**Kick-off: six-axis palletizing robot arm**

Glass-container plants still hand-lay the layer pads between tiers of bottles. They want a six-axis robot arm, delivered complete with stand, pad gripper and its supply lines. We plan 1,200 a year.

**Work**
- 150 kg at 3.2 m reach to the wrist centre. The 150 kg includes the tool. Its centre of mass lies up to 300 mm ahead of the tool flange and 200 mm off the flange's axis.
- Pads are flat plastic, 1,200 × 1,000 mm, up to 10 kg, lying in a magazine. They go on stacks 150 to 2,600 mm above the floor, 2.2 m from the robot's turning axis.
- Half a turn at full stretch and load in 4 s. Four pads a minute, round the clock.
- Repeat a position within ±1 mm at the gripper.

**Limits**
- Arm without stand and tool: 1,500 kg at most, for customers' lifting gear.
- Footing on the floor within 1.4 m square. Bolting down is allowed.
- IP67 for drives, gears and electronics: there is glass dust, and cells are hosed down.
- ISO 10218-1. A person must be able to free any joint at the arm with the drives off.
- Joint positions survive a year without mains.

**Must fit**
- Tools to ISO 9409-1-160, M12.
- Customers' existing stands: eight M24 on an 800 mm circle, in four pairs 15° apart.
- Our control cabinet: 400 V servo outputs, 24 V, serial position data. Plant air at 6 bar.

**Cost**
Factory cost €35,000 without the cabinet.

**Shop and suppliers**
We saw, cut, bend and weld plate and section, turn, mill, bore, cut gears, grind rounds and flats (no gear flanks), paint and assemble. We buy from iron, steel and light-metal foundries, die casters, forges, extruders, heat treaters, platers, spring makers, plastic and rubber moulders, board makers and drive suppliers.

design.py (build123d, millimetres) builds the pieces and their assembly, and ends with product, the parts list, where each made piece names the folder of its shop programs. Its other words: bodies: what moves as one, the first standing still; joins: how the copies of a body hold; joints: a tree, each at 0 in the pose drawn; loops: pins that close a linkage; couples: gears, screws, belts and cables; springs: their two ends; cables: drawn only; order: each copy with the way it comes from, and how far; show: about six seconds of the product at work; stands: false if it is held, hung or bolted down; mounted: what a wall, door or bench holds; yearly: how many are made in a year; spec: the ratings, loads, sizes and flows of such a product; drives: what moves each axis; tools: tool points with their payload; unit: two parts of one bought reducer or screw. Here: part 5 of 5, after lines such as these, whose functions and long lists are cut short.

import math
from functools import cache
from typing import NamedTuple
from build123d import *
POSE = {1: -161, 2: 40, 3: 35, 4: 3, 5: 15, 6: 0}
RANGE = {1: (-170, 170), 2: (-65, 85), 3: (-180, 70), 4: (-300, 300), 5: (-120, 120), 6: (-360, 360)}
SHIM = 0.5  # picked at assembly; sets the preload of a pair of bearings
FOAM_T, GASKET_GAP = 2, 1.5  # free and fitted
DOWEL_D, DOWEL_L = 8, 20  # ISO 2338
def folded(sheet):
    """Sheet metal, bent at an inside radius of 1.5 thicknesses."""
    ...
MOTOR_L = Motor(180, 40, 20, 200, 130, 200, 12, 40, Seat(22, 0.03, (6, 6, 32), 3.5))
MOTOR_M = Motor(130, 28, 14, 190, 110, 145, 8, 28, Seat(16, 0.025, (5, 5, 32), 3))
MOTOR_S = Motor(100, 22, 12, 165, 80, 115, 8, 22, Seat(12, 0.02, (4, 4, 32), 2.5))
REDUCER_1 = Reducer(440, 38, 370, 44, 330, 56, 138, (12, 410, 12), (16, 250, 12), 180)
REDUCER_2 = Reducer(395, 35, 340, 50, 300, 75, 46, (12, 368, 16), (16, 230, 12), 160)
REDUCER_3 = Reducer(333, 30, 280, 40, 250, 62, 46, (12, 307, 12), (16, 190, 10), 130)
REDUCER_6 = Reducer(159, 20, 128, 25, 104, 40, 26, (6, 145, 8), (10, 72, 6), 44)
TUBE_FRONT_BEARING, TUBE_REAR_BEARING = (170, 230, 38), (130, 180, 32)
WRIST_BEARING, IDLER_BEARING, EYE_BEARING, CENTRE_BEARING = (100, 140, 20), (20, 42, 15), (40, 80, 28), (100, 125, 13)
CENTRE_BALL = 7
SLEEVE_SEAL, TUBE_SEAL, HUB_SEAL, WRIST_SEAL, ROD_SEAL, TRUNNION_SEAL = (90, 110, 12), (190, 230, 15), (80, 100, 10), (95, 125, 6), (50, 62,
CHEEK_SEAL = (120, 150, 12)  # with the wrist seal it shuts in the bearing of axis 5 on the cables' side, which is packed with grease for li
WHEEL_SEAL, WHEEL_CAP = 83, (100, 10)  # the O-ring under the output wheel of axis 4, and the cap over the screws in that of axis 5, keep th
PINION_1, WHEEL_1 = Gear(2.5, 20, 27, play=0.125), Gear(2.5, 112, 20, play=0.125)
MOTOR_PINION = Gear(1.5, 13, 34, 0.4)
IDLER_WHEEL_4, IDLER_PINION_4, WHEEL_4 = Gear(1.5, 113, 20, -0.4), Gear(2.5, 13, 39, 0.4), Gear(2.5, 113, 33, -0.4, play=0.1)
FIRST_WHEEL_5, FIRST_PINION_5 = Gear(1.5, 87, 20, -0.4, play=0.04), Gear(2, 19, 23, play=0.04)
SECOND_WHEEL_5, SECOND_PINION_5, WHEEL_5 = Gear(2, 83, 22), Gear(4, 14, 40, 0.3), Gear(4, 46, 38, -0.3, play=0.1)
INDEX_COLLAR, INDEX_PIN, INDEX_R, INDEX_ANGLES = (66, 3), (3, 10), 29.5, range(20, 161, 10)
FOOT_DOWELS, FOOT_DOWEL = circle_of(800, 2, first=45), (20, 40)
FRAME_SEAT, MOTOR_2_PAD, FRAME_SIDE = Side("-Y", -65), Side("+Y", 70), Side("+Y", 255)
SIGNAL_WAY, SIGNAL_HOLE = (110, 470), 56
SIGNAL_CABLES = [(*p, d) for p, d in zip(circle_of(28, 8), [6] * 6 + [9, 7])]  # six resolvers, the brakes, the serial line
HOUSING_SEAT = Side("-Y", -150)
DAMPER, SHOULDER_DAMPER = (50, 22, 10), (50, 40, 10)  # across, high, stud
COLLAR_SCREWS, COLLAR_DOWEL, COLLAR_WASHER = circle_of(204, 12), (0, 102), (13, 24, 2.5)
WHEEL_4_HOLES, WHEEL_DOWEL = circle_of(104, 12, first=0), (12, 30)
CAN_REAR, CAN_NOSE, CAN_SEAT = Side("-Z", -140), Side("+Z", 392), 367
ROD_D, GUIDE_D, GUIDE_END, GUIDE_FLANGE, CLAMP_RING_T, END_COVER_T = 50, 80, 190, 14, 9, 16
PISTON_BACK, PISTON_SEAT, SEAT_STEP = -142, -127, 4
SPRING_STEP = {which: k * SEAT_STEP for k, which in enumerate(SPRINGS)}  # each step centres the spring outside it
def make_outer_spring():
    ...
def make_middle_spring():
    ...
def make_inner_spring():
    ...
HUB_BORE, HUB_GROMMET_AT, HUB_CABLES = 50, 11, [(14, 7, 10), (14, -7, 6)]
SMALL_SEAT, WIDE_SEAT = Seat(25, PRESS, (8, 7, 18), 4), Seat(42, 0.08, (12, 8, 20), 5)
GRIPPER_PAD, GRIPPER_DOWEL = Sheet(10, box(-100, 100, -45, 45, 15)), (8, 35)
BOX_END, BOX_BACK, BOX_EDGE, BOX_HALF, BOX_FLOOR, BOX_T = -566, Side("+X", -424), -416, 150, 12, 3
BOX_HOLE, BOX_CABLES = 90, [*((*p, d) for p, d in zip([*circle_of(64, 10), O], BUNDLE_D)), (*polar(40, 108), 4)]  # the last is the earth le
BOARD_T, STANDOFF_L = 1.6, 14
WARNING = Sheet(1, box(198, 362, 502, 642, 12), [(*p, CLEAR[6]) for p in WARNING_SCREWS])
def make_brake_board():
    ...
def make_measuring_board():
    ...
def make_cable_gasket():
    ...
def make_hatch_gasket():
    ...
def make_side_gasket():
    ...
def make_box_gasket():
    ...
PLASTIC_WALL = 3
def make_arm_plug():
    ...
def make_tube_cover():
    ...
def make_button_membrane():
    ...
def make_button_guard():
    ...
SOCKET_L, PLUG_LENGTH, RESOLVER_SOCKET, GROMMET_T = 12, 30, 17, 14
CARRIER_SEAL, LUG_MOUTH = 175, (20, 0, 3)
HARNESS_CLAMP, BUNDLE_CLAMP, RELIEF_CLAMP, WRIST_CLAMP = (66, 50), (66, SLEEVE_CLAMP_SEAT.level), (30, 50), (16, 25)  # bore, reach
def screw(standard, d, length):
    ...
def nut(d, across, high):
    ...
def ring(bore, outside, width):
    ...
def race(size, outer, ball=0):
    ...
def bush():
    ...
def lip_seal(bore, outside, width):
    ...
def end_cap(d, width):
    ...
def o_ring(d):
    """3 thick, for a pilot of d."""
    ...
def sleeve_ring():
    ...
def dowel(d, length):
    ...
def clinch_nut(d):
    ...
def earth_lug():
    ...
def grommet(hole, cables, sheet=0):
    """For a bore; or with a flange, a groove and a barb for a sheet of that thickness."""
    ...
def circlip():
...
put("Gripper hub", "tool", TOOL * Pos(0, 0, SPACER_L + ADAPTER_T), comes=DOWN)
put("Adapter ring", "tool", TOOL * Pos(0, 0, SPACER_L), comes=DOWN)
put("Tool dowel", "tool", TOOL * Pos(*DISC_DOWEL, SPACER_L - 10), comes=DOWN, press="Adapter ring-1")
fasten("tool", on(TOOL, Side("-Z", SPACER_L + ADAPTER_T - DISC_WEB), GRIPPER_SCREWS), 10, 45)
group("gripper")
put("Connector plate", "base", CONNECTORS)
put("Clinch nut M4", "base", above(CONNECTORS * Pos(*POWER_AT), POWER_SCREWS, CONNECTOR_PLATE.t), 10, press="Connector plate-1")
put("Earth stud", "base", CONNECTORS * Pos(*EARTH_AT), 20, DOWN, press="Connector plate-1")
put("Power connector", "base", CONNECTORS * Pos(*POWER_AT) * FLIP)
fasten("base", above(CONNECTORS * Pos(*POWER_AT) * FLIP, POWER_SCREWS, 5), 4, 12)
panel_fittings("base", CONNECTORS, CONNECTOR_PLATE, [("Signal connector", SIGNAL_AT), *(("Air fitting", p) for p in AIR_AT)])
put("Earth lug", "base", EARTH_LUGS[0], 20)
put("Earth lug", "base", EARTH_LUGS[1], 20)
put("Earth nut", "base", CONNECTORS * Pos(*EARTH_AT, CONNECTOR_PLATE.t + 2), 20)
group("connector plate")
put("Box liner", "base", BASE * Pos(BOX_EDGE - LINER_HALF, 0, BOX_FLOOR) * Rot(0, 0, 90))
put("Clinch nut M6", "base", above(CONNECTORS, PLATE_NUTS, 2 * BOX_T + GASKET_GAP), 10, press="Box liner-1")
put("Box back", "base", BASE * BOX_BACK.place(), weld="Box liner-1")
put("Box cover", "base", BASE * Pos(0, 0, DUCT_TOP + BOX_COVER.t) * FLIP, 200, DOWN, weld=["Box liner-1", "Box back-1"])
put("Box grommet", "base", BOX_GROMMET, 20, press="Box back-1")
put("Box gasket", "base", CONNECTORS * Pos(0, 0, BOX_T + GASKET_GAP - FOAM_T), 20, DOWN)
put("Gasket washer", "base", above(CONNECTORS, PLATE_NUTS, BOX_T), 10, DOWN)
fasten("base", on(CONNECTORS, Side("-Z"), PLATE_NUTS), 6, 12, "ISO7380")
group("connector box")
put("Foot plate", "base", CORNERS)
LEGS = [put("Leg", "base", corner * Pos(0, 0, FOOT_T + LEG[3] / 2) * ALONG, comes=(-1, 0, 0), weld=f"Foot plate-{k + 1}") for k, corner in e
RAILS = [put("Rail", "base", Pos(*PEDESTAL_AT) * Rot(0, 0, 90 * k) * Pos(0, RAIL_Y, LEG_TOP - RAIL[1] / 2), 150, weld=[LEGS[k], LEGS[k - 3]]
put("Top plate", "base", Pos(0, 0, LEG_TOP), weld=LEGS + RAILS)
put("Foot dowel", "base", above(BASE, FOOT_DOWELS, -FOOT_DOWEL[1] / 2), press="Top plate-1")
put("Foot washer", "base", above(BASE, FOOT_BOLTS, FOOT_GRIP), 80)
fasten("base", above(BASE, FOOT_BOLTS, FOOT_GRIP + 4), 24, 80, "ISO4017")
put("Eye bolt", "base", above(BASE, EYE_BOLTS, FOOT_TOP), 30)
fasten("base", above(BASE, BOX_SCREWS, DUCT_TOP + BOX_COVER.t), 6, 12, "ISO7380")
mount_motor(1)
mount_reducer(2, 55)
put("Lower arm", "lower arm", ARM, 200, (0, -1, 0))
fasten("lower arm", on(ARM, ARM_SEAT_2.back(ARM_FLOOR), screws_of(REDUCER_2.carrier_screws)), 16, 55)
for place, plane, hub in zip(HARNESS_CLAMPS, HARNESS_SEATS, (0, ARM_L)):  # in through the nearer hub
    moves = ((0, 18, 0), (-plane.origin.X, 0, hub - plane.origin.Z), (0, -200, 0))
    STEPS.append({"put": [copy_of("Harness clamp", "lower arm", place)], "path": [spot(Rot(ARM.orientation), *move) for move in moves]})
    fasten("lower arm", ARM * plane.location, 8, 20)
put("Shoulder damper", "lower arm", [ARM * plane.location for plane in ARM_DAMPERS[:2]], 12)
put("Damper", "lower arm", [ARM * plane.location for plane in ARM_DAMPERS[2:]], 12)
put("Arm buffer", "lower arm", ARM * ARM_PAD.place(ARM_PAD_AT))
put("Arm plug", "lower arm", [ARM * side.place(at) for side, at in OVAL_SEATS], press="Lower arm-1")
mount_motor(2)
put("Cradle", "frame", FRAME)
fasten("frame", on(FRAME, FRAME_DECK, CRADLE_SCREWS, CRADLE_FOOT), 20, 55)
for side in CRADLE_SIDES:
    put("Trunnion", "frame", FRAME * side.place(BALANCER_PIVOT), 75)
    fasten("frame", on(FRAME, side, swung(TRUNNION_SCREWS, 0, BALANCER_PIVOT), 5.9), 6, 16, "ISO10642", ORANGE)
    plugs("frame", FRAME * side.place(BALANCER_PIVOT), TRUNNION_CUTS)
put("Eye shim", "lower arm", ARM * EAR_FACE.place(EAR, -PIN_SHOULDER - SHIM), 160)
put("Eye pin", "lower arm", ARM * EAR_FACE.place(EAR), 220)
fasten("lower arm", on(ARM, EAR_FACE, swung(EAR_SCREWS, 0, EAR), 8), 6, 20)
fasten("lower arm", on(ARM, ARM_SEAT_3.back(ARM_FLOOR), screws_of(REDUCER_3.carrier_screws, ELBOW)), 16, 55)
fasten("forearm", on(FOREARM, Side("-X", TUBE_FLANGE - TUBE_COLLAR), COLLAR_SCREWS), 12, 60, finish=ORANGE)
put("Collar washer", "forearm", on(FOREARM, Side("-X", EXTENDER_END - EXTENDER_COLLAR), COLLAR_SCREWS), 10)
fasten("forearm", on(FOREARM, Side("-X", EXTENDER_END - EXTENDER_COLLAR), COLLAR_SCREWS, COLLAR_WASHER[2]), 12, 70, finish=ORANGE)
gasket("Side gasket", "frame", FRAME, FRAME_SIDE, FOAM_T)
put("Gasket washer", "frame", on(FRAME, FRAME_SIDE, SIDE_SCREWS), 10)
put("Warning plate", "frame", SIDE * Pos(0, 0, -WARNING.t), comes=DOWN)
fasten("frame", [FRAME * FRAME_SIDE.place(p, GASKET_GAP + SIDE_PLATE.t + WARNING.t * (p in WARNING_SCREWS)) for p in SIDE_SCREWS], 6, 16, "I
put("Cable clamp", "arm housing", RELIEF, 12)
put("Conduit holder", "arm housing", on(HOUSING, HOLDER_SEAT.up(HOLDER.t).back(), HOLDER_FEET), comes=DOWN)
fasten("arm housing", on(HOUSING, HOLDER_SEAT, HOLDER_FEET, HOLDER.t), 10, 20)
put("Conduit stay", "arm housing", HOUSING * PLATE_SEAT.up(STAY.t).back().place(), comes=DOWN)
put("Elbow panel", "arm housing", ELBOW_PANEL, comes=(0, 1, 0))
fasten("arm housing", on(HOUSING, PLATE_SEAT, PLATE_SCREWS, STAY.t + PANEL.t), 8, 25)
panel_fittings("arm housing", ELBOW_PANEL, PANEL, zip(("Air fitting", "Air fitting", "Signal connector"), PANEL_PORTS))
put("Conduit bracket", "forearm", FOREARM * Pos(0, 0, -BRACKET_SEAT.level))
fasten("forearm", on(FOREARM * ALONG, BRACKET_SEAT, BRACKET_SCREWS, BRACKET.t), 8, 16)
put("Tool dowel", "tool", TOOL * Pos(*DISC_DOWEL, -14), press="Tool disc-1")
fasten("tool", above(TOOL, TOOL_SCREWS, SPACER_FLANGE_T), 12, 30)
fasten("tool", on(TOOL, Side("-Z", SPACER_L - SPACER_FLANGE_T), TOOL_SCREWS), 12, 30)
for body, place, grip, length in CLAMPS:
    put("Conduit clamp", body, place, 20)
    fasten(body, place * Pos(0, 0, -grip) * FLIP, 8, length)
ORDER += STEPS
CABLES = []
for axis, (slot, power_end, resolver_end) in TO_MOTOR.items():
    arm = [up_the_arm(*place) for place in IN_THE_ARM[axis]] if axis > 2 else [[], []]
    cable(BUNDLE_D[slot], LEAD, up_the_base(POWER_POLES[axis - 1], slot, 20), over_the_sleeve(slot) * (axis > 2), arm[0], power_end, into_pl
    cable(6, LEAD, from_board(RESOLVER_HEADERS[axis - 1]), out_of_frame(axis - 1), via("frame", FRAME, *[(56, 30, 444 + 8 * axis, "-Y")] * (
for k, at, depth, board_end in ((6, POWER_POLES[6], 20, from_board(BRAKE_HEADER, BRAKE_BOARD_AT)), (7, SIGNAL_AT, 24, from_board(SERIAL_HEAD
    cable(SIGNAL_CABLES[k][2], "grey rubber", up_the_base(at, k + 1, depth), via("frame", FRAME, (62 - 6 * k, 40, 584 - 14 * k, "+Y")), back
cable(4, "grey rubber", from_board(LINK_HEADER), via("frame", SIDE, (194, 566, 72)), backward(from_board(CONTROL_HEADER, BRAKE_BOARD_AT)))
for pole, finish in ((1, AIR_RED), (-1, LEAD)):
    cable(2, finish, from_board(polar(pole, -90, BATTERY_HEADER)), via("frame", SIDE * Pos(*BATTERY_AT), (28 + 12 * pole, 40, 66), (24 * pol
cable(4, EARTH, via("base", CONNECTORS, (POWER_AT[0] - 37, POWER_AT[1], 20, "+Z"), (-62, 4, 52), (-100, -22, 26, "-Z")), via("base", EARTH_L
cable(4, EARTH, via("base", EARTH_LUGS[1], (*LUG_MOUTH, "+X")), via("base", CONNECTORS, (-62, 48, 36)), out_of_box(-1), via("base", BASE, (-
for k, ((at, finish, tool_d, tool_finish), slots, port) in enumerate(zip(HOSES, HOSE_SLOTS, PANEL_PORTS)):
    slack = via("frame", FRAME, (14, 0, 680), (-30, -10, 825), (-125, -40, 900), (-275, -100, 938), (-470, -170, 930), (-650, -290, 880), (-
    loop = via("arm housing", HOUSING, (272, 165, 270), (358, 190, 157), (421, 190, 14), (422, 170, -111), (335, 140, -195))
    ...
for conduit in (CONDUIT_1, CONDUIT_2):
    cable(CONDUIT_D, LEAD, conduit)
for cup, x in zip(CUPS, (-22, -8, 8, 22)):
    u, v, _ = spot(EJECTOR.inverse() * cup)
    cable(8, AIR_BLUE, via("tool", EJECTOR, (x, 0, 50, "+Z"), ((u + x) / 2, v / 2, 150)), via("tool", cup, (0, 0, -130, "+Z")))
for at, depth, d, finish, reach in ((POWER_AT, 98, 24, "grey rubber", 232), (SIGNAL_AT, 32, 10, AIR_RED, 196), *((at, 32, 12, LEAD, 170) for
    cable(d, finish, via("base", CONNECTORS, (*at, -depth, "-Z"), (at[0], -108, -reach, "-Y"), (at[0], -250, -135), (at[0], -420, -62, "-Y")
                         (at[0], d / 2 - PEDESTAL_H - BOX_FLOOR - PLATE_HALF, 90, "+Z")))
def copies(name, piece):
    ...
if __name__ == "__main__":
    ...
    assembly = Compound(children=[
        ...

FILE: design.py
        *copies("Cable gasket", make_cable_gasket()),  # Cable gasket
        *copies("Hatch gasket", make_hatch_gasket()),  # Hatch gasket
        *copies("Side gasket", make_side_gasket()),  # Side gasket
        *copies("Box gasket", make_box_gasket()),  # Box gasket
        *copies("Button membrane", make_button_membrane()),  # Button membrane
        *copies("Arm plug", make_arm_plug()),  # Arm plug
        *copies("Tube cover", make_tube_cover()),  # Tube cover
        *copies("Button guard", make_button_guard()),  # Button guard
        *copies("Brake board", make_brake_board()),  # Brake board
        *copies("Measuring board", make_measuring_board()),  # Measuring board
        *copies("Outer spring", make_outer_spring()),  # Outer spring
        *copies("Middle spring", make_middle_spring()),  # Middle spring
        *copies("Inner spring", make_inner_spring()),  # Inner spring
        *copies("Large motor", motor_housing(MOTOR_L)),  # Large motor
        *copies("Large motor stator", motor_part(MOTOR_L, "stator")),  # Large motor stator
        *copies("Large motor rotor", motor_rotor(MOTOR_L)),  # Large motor rotor
        *copies("Large motor brake", motor_part(MOTOR_L, "brake")),  # Large motor brake
        *copies("Large motor resolver", motor_part(MOTOR_L, "resolver")),  # Large motor resolver
        *copies("Medium motor", motor_housing(MOTOR_M)),  # Medium motor
        *copies("Medium motor stator", motor_part(MOTOR_M, "stator")),  # Medium motor stator
        *copies("Medium motor rotor", motor_rotor(MOTOR_M)),  # Medium motor rotor
        *copies("Medium motor brake", motor_part(MOTOR_M, "brake")),  # Medium motor brake
        *copies("Medium motor resolver", motor_part(MOTOR_M, "resolver")),  # Medium motor resolver
        *copies("Small motor", motor_housing(MOTOR_S)),  # Small motor
        *copies("Small motor stator", motor_part(MOTOR_S, "stator")),  # Small motor stator
        *copies("Small motor rotor", motor_rotor(MOTOR_S)),  # Small motor rotor
        *copies("Small motor brake", motor_part(MOTOR_S, "brake")),  # Small motor brake
        *copies("Small motor resolver", motor_part(MOTOR_S, "resolver")),  # Small motor resolver
        *copies("Reducer 1 case", reducer_case(REDUCER_1)),  # Reducer 1 case
        *copies("Reducer 1 carrier", reducer_carrier(REDUCER_1)),  # Reducer 1 carrier
        *copies("Reducer 1 main bearing", ring(*main_bearing(REDUCER_1)[0])),  # Reducer 1 main bearing
        *copies("Reducer 1 seal", o_ring(REDUCER_1.pilot_d)),  # Reducer 1 seal
        *copies("Reducer 1 input gear", centre_pinion()),  # Reducer 1 input gear
        *copies("Reducer 2 case", reducer_case(REDUCER_2)),  # Reducer 2 case
        *copies("Reducer 2 carrier", reducer_carrier(REDUCER_2)),  # Reducer 2 carrier
        *copies("Reducer 2 main bearing", ring(*main_bearing(REDUCER_2)[0])),  # Reducer 2 main bearing
        *copies("Reducer 2 seal", o_ring(REDUCER_2.pilot_d)),  # Reducer 2 seal
        *copies("Reducer 2 input gear", reducer_input(REDUCER_2, MOTOR_L, 96)),  # Reducer 2 input gear
        *copies("Reducer 3 case", reducer_case(REDUCER_3)),  # Reducer 3 case
        *copies("Reducer 3 carrier", reducer_carrier(REDUCER_3)),  # Reducer 3 carrier
        *copies("Reducer 3 main bearing", ring(*main_bearing(REDUCER_3)[0])),  # Reducer 3 main bearing
        *copies("Reducer 3 seal", o_ring(REDUCER_3.pilot_d)),  # Reducer 3 seal
        *copies("Reducer 3 input gear", reducer_input(REDUCER_3, MOTOR_L, 41)),  # Reducer 3 input gear
        *copies("Reducer 6 case", reducer_case(REDUCER_6)),  # Reducer 6 case
        *copies("Reducer 6 carrier", reducer_carrier(REDUCER_6)),  # Reducer 6 carrier
        *copies("Reducer 6 main bearing", ring(*main_bearing(REDUCER_6)[0])),  # Reducer 6 main bearing
        *copies("Reducer 6 seal", o_ring(REDUCER_6.pilot_d)),  # Reducer 6 seal
        *copies("Reducer 6 input gear", reducer_input(REDUCER_6, MOTOR_S, 34)),  # Reducer 6 input gear
        *copies("Tube front bearing inner", race(TUBE_FRONT_BEARING, outer=False)),  # Tube front bearing inner
        *copies("Tube front bearing outer", race(TUBE_FRONT_BEARING, outer=True)),  # Tube front bearing outer
        *copies("Tube rear bearing inner", race(TUBE_REAR_BEARING, outer=False)),  # Tube rear bearing inner
        *copies("Tube rear bearing outer", race(TUBE_REAR_BEARING, outer=True)),  # Tube rear bearing outer
        *copies("Wrist bearing inner", race(WRIST_BEARING, outer=False)),  # Wrist bearing inner
        *copies("Wrist bearing outer", race(WRIST_BEARING, outer=True)),  # Wrist bearing outer
        *copies("Idler bearing inner", race(IDLER_BEARING, outer=False)),  # Idler bearing inner
        *copies("Idler bearing outer", race(IDLER_BEARING, outer=True)),  # Idler bearing outer
        *copies("Eye bearing inner", race(EYE_BEARING, outer=False)),  # Eye bearing inner
        *copies("Eye bearing outer", race(EYE_BEARING, outer=True)),  # Eye bearing outer
        *copies("Centre bearing inner", race(CENTRE_BEARING, outer=False, ball=CENTRE_BALL)),  # Centre bearing inner
        *copies("Centre bearing outer", race(CENTRE_BEARING, outer=True, ball=CENTRE_BALL)),  # Centre bearing outer
        *copies("Sleeve seal", lip_seal(*SLEEVE_SEAL)),  # Sleeve seal
        *copies("Tube seal", lip_seal(*TUBE_SEAL)),  # Tube seal
        *copies("Hub seal", lip_seal(*HUB_SEAL)),  # Hub seal
        *copies("Wrist seal", lip_seal(*WRIST_SEAL)),  # Wrist seal
        *copies("Cheek seal", lip_seal(*CHEEK_SEAL)),  # Cheek seal
        *copies("Rod seal", lip_seal(*ROD_SEAL)),  # Rod seal
        *copies("Trunnion seal", lip_seal(*TRUNNION_SEAL)),  # Trunnion seal
        *copies("Large motor seal", o_ring(MOTOR_L.pilot)),  # Large motor seal
        *copies("Medium motor seal", o_ring(MOTOR_M.pilot)),  # Medium motor seal
        *copies("Small motor seal", o_ring(MOTOR_S.pilot)),  # Small motor seal
        *copies("Carrier seal", o_ring(CARRIER_SEAL)),  # Carrier seal

        *copies("Wheel seal", o_ring(WHEEL_SEAL)),  # Wheel seal
        *copies("Wheel cap", end_cap(*WHEEL_CAP)),  # Wheel cap
        *copies("Grommet", grommet(SIGNAL_HOLE, SIGNAL_CABLES)),  # Grommet
        *copies("Hub grommet", grommet(HUB_BORE, HUB_CABLES)),  # Hub grommet
        *copies("Box grommet", grommet(BOX_HOLE, BOX_CABLES, BOX_T)),  # Box grommet
        *copies("Idler shim", ring(*SHIMS["Idler shim"], SHIM)),  # Idler shim
        *copies("Wrist shim", ring(*SHIMS["Wrist shim"], SHIM)),  # Wrist shim
        *copies("Tube shim", ring(*SHIMS["Tube shim"], SHIM)),  # Tube shim
        *copies("Eye shim", ring(*SHIMS["Eye shim"], SHIM)),  # Eye shim
        *copies("Cover sleeve", ring(6.2, 8, PLASTIC_WALL)),  # Cover sleeve
        *copies("Earth lug", earth_lug()),  # Earth lug
        *copies("Bush", bush()),  # Bush
        *copies("Key", parallel_key(SMALL_SEAT)),  # Key
        *copies("Wide key", parallel_key(WIDE_SEAT)),  # Wide key
        *copies("Large motor key", parallel_key(MOTOR_L.socket)),  # Large motor key
        *copies("Medium motor key", parallel_key(MOTOR_M.socket)),  # Medium motor key
        *copies("Small motor key", parallel_key(MOTOR_S.socket)),  # Small motor key
        *copies("Eye circlip", circlip()),  # Eye circlip
        *copies("Grease nipple", grease_nipple()),  # Grease nipple
        *copies("Vent", vent()),  # Vent
        *copies("Warning plate", folded(WARNING)),  # Warning plate
        *copies("Oil plug", oil_plug()),  # Oil plug
        *copies("Damper", buffer(*DAMPER)),  # Damper
        *copies("Shoulder damper", buffer(*SHOULDER_DAMPER)),  # Shoulder damper
        *copies("Arm buffer", buffer(60, 14, 8)),  # Arm buffer
        *copies("Eye bolt", eye_bolt()),  # Eye bolt
        *copies("Motor plug M23", motor_plug(23)),  # Motor plug M23
        *copies("Motor plug M40", motor_plug(40)),  # Motor plug M40
        *copies("Resolver plug", motor_plug(RESOLVER_SOCKET)),  # Resolver plug
        *copies("Power connector", power_connector()),  # Power connector
        *copies("Signal connector", bulkhead(0)),  # Signal connector
        *copies("Air fitting", bulkhead(10)),  # Air fitting
        *copies("Panel nut", nut(20, 25, 5)),  # Panel nut
        *copies("Conduit clamp", conduit_clamp()),  # Conduit clamp
        *copies("Harness clamp", conduit_clamp(*HARNESS_CLAMP)),  # Harness clamp
        *copies("Cable clamp", conduit_clamp(*RELIEF_CLAMP, stud=True)),  # Cable clamp
        *copies("Bundle clamp", conduit_clamp(*BUNDLE_CLAMP, stud=True)),  # Bundle clamp
        *copies("Wrist clamp", conduit_clamp(*WRIST_CLAMP, stud=True)),  # Wrist clamp
        *copies("Battery", battery()),  # Battery
        *copies("Suction cup", suction_cup()),  # Suction cup
        *copies("Ejector", ejector()),  # Ejector
        *copies("Foot washer", ring(25, 44, 4)),  # Foot washer
        *copies("Cup nut", nut(16, 24, 14.8)),  # Cup nut
        *copies("Dowel", dowel(DOWEL_D, DOWEL_L)),  # Dowel
        *copies("Foot dowel", dowel(*FOOT_DOWEL)),  # Foot dowel
        *copies("Collar washer", ring(*COLLAR_WASHER)),  # Collar washer
        *copies("Tool dowel", dowel(12, 24)),  # Tool dowel
        *copies("Index pin", dowel(*INDEX_PIN)),  # Index pin
        *copies("Wheel dowel", dowel(*WHEEL_DOWEL)),  # Wheel dowel
        *copies("Gripper dowel", dowel(*GRIPPER_DOWEL)),  # Gripper dowel
        *copies("Gasket washer", ring(6.4, 12, GASKET_GAP)),  # Gasket washer
        *copies("Earth stud", ring(0, 6, 16)),  # Earth stud
        *copies("Earth nut", nut(6, 10, 5.2)),  # Earth nut
        *copies("Sleeve O-ring", sleeve_ring()),  # Sleeve O-ring
        *copies("Clinch nut M4", clinch_nut(4)),  # Clinch nut M4
        *copies("Clinch nut M6", clinch_nut(6)),  # Clinch nut M6
        *copies("Standoff", ring(3, 4.2, STANDOFF_L)),  # Standoff
        *copies("Bolt M24x65", screw("ISO4017", 24, 65)),  # Bolt M24x65
        *copies("Bolt M24x80", screw("ISO4017", 24, 80)),  # Bolt M24x80
        *copies("Button screw M4x10", screw("ISO7380", 4, 10)),  # Button screw M4x10
        *copies("Button screw M4x12", screw("ISO7380", 4, 12)),  # Button screw M4x12
        *copies("Button screw M6x12", screw("ISO7380", 6, 12)),  # Button screw M6x12
        *copies("Button screw M6x16", screw("ISO7380", 6, 16)),  # Button screw M6x16
        *copies("Screw M3x8", screw("ISO4762", 3, 8)),  # Screw M3x8
        *copies("Screw M4x12", screw("ISO4762", 4, 12)),  # Screw M4x12
        *copies("Screw M5x12", screw("ISO4762", 5, 12)),  # Screw M5x12
        *copies("Screw M5x16", screw("ISO4762", 5, 16)),  # Screw M5x16
        *copies("Screw M5x60", screw("ISO4762", 5, 60)),  # Screw M5x60
        *copies("Screw M6x16", screw("ISO4762", 6, 16)),  # Screw M6x16
        *copies("Screw M6x20", screw("ISO4762", 6, 20)),  # Screw M6x20
        *copies("Screw M6x30", screw("ISO4762", 6, 30)),  # Screw M6x30
        *copies("Screw M8x14", screw("ISO4762", 8, 14)),  # Screw M8x14
        *copies("Screw M8x16", screw("ISO4762", 8, 16)),  # Screw M8x16
        *copies("Screw M8x20", screw("ISO4762", 8, 20)),  # Screw M8x20
        *copies("Screw M8x22", screw("ISO4762", 8, 22)),  # Screw M8x22
        *copies("Screw M8x25", screw("ISO4762", 8, 25)),  # Screw M8x25
        *copies("Screw M8x30", screw("ISO4762", 8, 30)),  # Screw M8x30
        *copies("Screw M8x35", screw("ISO4762", 8, 35)),  # Screw M8x35
        *copies("Screw M10x20", screw("ISO4762", 10, 20)),  # Screw M10x20
        *copies("Screw M10x25", screw("ISO4762", 10, 25)),  # Screw M10x25
        *copies("Screw M10x40", screw("ISO4762", 10, 40)),  # Screw M10x40
        *copies("Screw M10x45", screw("ISO4762", 10, 45)),  # Screw M10x45
        *copies("Screw M10x60", screw("ISO4762", 10, 60)),  # Screw M10x60
        *copies("Screw M10x80", screw("ISO4762", 10, 80)),  # Screw M10x80
        *copies("Screw M12x30", screw("ISO4762", 12, 30)),  # Screw M12x30
        *copies("Screw M12x35", screw("ISO4762", 12, 35)),  # Screw M12x35
        *copies("Screw M12x45", screw("ISO4762", 12, 45)),  # Screw M12x45
        *copies("Screw M12x50", screw("ISO4762", 12, 50)),  # Screw M12x50
        *copies("Screw M12x55", screw("ISO4762", 12, 55)),  # Screw M12x55
        *copies("Screw M12x60", screw("ISO4762", 12, 60)),  # Screw M12x60
        *copies("Screw M12x70", screw("ISO4762", 12, 70)),  # Screw M12x70
        *copies("Screw M16x55", screw("ISO4762", 16, 55)),  # Screw M16x55
        *copies("Screw M20x55", screw("ISO4762", 20, 55)),  # Screw M20x55
        *copies("Sunk screw M6x16", screw("ISO10642", 6, 16)),  # Sunk screw M6x16
        *copies("Wheel screw M12x50", screw("ISO4762", 12, 50)),  # Wheel screw M12x50
    ])


def hinge(name, carrier, moves, frame, axis=(0, 0, 1), **more):
    return {"name": name, "type": "hinge", "on": carrier, "moves": moves, "at": spot(frame), "axis": way(frame, *axis), **more}


def spur(follows, drive, pinion, wheel, *between):
    return {"follows": follows, "drive": drive, "ratio": -wheel.teeth / pinion.teeth, "between": list(between)}


LINKS = ["base", "frame", "lower arm", "arm housing", "forearm", "tilt housing", "tool"]
AXES = {1: (FRAME, (0, 0, 1)), 2: (ARM * Pos(0, FRAME_SEAT.level), (0, 1, 0)), 3: (HOUSING * Pos(0, HOUSING_SEAT.level), (0, 1, 0)), 4: (FOREARM, (1, 0, 0)), 5: (TILT, (0, 1, 0)), 6: (TOOL, (0, 0, 1))}
# Rated and peak N m: motor torque x ratio x efficiency, or the rating of the reducer or the gears where that is less; degrees a second.
# The top speeds take 3320, 4050, 3540, 2140, 1920 and 3170 rpm, where no motor's back voltage is over 350 V. Above 1750 rpm a large motor's power limits its lasting torque.
# Axis 2 is helped by the balancer, which pulls with 18 to 37 kN and takes up to 7 kN m; that is not in its rating.
RATINGS = {1: (3130, 7840, 100), 2: (6880, 16000, 90), 3: (4900, 12250, 90), 4: (1070, 2200, 170), 5: (1100, 2200, 120), 6: (410, 1020, 235)}

product = {
    "name": "Six-axis industrial robot arm, 150 kg at 3.2 m, on a pedestal",
    "yearly": 1200,
    "pieces": PIECES,
    "bodies": BODIES,
    "joins": JOINS,
    "joints": [  # The ranges are the bare robot's. With this gripper and hose package the controller narrows those of axes 4 to 6
        *(hinge(f"axis {n}", LINKS[n - 1], LINKS[n], *AXES[n], range=[end - POSE[n] for end in RANGE[n]]) for n in AXES),
        *(hinge(f"rotor {n}", body, f"rotor {n}", place, DOWN if n > 4 else (0, 0, 1)) for n, (_, body, place) in MOTORS.items()),
        hinge("centre gear", "frame", "centre gear", CENTRE_WHEEL),
        hinge("idler 4", "arm housing", "idler 4", IDLER_4, DOWN),
        *(hinge(body, "forearm", body, place) for place, _, body, _ in IDLERS_5),
        hinge("balancer swing", "frame", "balancer", CAN, (0, 1, 0)),
        {"name": "balancer stroke", "type": "slide", "on": "balancer", "moves": "balancer rod", "at": spot(CAN, 0, 0, GUIDE_END), "axis": way(CAN)}],
    "loops": [{"between": ["balancer rod", "lower arm"], "at": spot(ROD_EYE), "axis": way(ROD_EYE)}],
    "couples": [
        *({"follows": "centre gear" if n == 1 else f"rotor {n}", "drive": f"axis {n}", "ratio": ratio if case == LINKS[n - 1] else -ratio,
           "between": [f"Reducer {n} input gear-1", f"Reducer {n} carrier-1"], "unit": True} for n, (_, case, _, _, ratio) in REDUCERS.items()),
        spur("rotor 1", "centre gear", PINION_1, WHEEL_1, "Axis 1 pinion-1", "Centre wheel-1"),
        spur("idler 4", "axis 4", IDLER_PINION_4, WHEEL_4, "Idler shaft-1", "Tube wheel-1"),
        spur("rotor 4", "idler 4", MOTOR_PINION, IDLER_WHEEL_4, "Wrist pinion-1", "Idler wheel-1"),
        spur("second idler 5", "axis 5", SECOND_PINION_5, WHEEL_5, "Second shaft-1", "Tilt wheel-1"),
        spur("first idler 5", "second idler 5", FIRST_PINION_5, SECOND_WHEEL_5, "First shaft-1", "Second wheel-1"),
        spur("rotor 5", "first idler 5", MOTOR_PINION, FIRST_WHEEL_5, "Wrist pinion-2", "First wheel-1")],
    "springs": [{"copy": f"{which.capitalize()} spring-1", "from": ["balancer rod", spot(PLUNGER, 0, 0, PISTON_SEAT + step)], "to": ["balancer", spot(CAN, 0, 0, CAN_SEAT - step)]}
                for which, step in SPRING_STEP.items()],
    "drives": [{"joint": f"axis {n}", "by": DRIVEN_BY[n], "rated": rated, "peak": peak, "speed": speed, "brake": True} for n, (rated, peak, speed) in RATINGS.items()],
    "tools": [{"on": "Tool disc-1", "at": spot(TOOL), "payload_kg": 150}],  # the gripper's 30 kg are part of the 150, not on top of them

    # Rails, all fed and fused in the controller's cabinet, which is left out. Its stop circuit opens the drives' contactors, and drops the brakes by two channels.
    #   400 V three-phase from six drives, by the power connector (60 A a pole): motors 1 to 3, 21 A and 50 A peak, 4 x 4 mm2; motors 4 and 5, 7.5 A and 16 A peak,
    #     4 x 1.5 mm2; motor 6, 4 A and 11 A peak, 4 x 0.75 mm2. One screened cable with a brake pair to each motor's power plug.
    #   24 V 6 A for the brakes, through a contactor (the first channel) and the power connector to the brake board, whose six fused outputs (1 A each) go to the brake pairs.
    #     The release line (the second channel) and the board's state line go by the signal cable and the measuring board. A separate 24 V 2 A feeds the release buttons.
    #   24 V 0.3 A and the serial line, by the signal connector to the measuring board, which feeds and reads the six resolvers, one cable to each motor's resolver plug.
    #     While the mains are off the fused 7.2 V battery feeds only the sleeping processor, which counts turns by short pulses: 0.15 mA, over two years.
    #   24 V 0.2 A for the ejector's two valves and its vacuum switch, by the signal connectors at the base and the elbow.
    #   Protective earth from the power connector to its own stud on the connector plate and on to a screw in the base, and by a core of each motor cable to each motor and its link.
    #   Air at 6 bar by two hoses to the ejector, and vacuum from it by four hoses to the cups.
    # The brake board's cable and the motor cables meet in the power connector, where the brake pairs are bridged
    "cables": CABLES,
    "order": ORDER,
    "show": [
        {"move": {"axis 2": -22, "axis 3": -18, "axis 5": 40}, "seconds": 1},
        {"move": {"axis 1": 100, "axis 2": -30, "axis 3": -30, "axis 4": 35, "axis 5": 45, "axis 6": -90}, "seconds": 1.3},
        {"move": {"axis 1": 175, "axis 2": -5, "axis 3": -30, "axis 4": 0, "axis 5": 35, "axis 6": -180}, "seconds": 1.1},
        {"move": {"axis 2": 18, "axis 3": -28, "axis 5": 10}, "seconds": 0.8},
        {"move": {"axis 2": -22, "axis 3": -18, "axis 5": 40}, "seconds": 0.8},
        {"move": {"axis 1": 0, "axis 6": 0}, "seconds": 2},
        {"move": {"axis 2": 0, "axis 3": 0, "axis 5": 0}, "seconds": 0.8}],
    "stands": False,
    "mounted": [f"Foot plate-{k + 1}" for k in range(4)],
    "spec": {"grams": 1280000 + 420000 + 30000,  # the robot; pedestal and gripper are estimates
             "ip": 67,  # motors, plugs, gear rooms, connector box and the boards' room; the cable ways in base, arms and wrist are open and drain
             "volts": 400, "mates": [["Tool disc-1", "PCD 160"], ["Base-1", "PCD 800"]]},
}
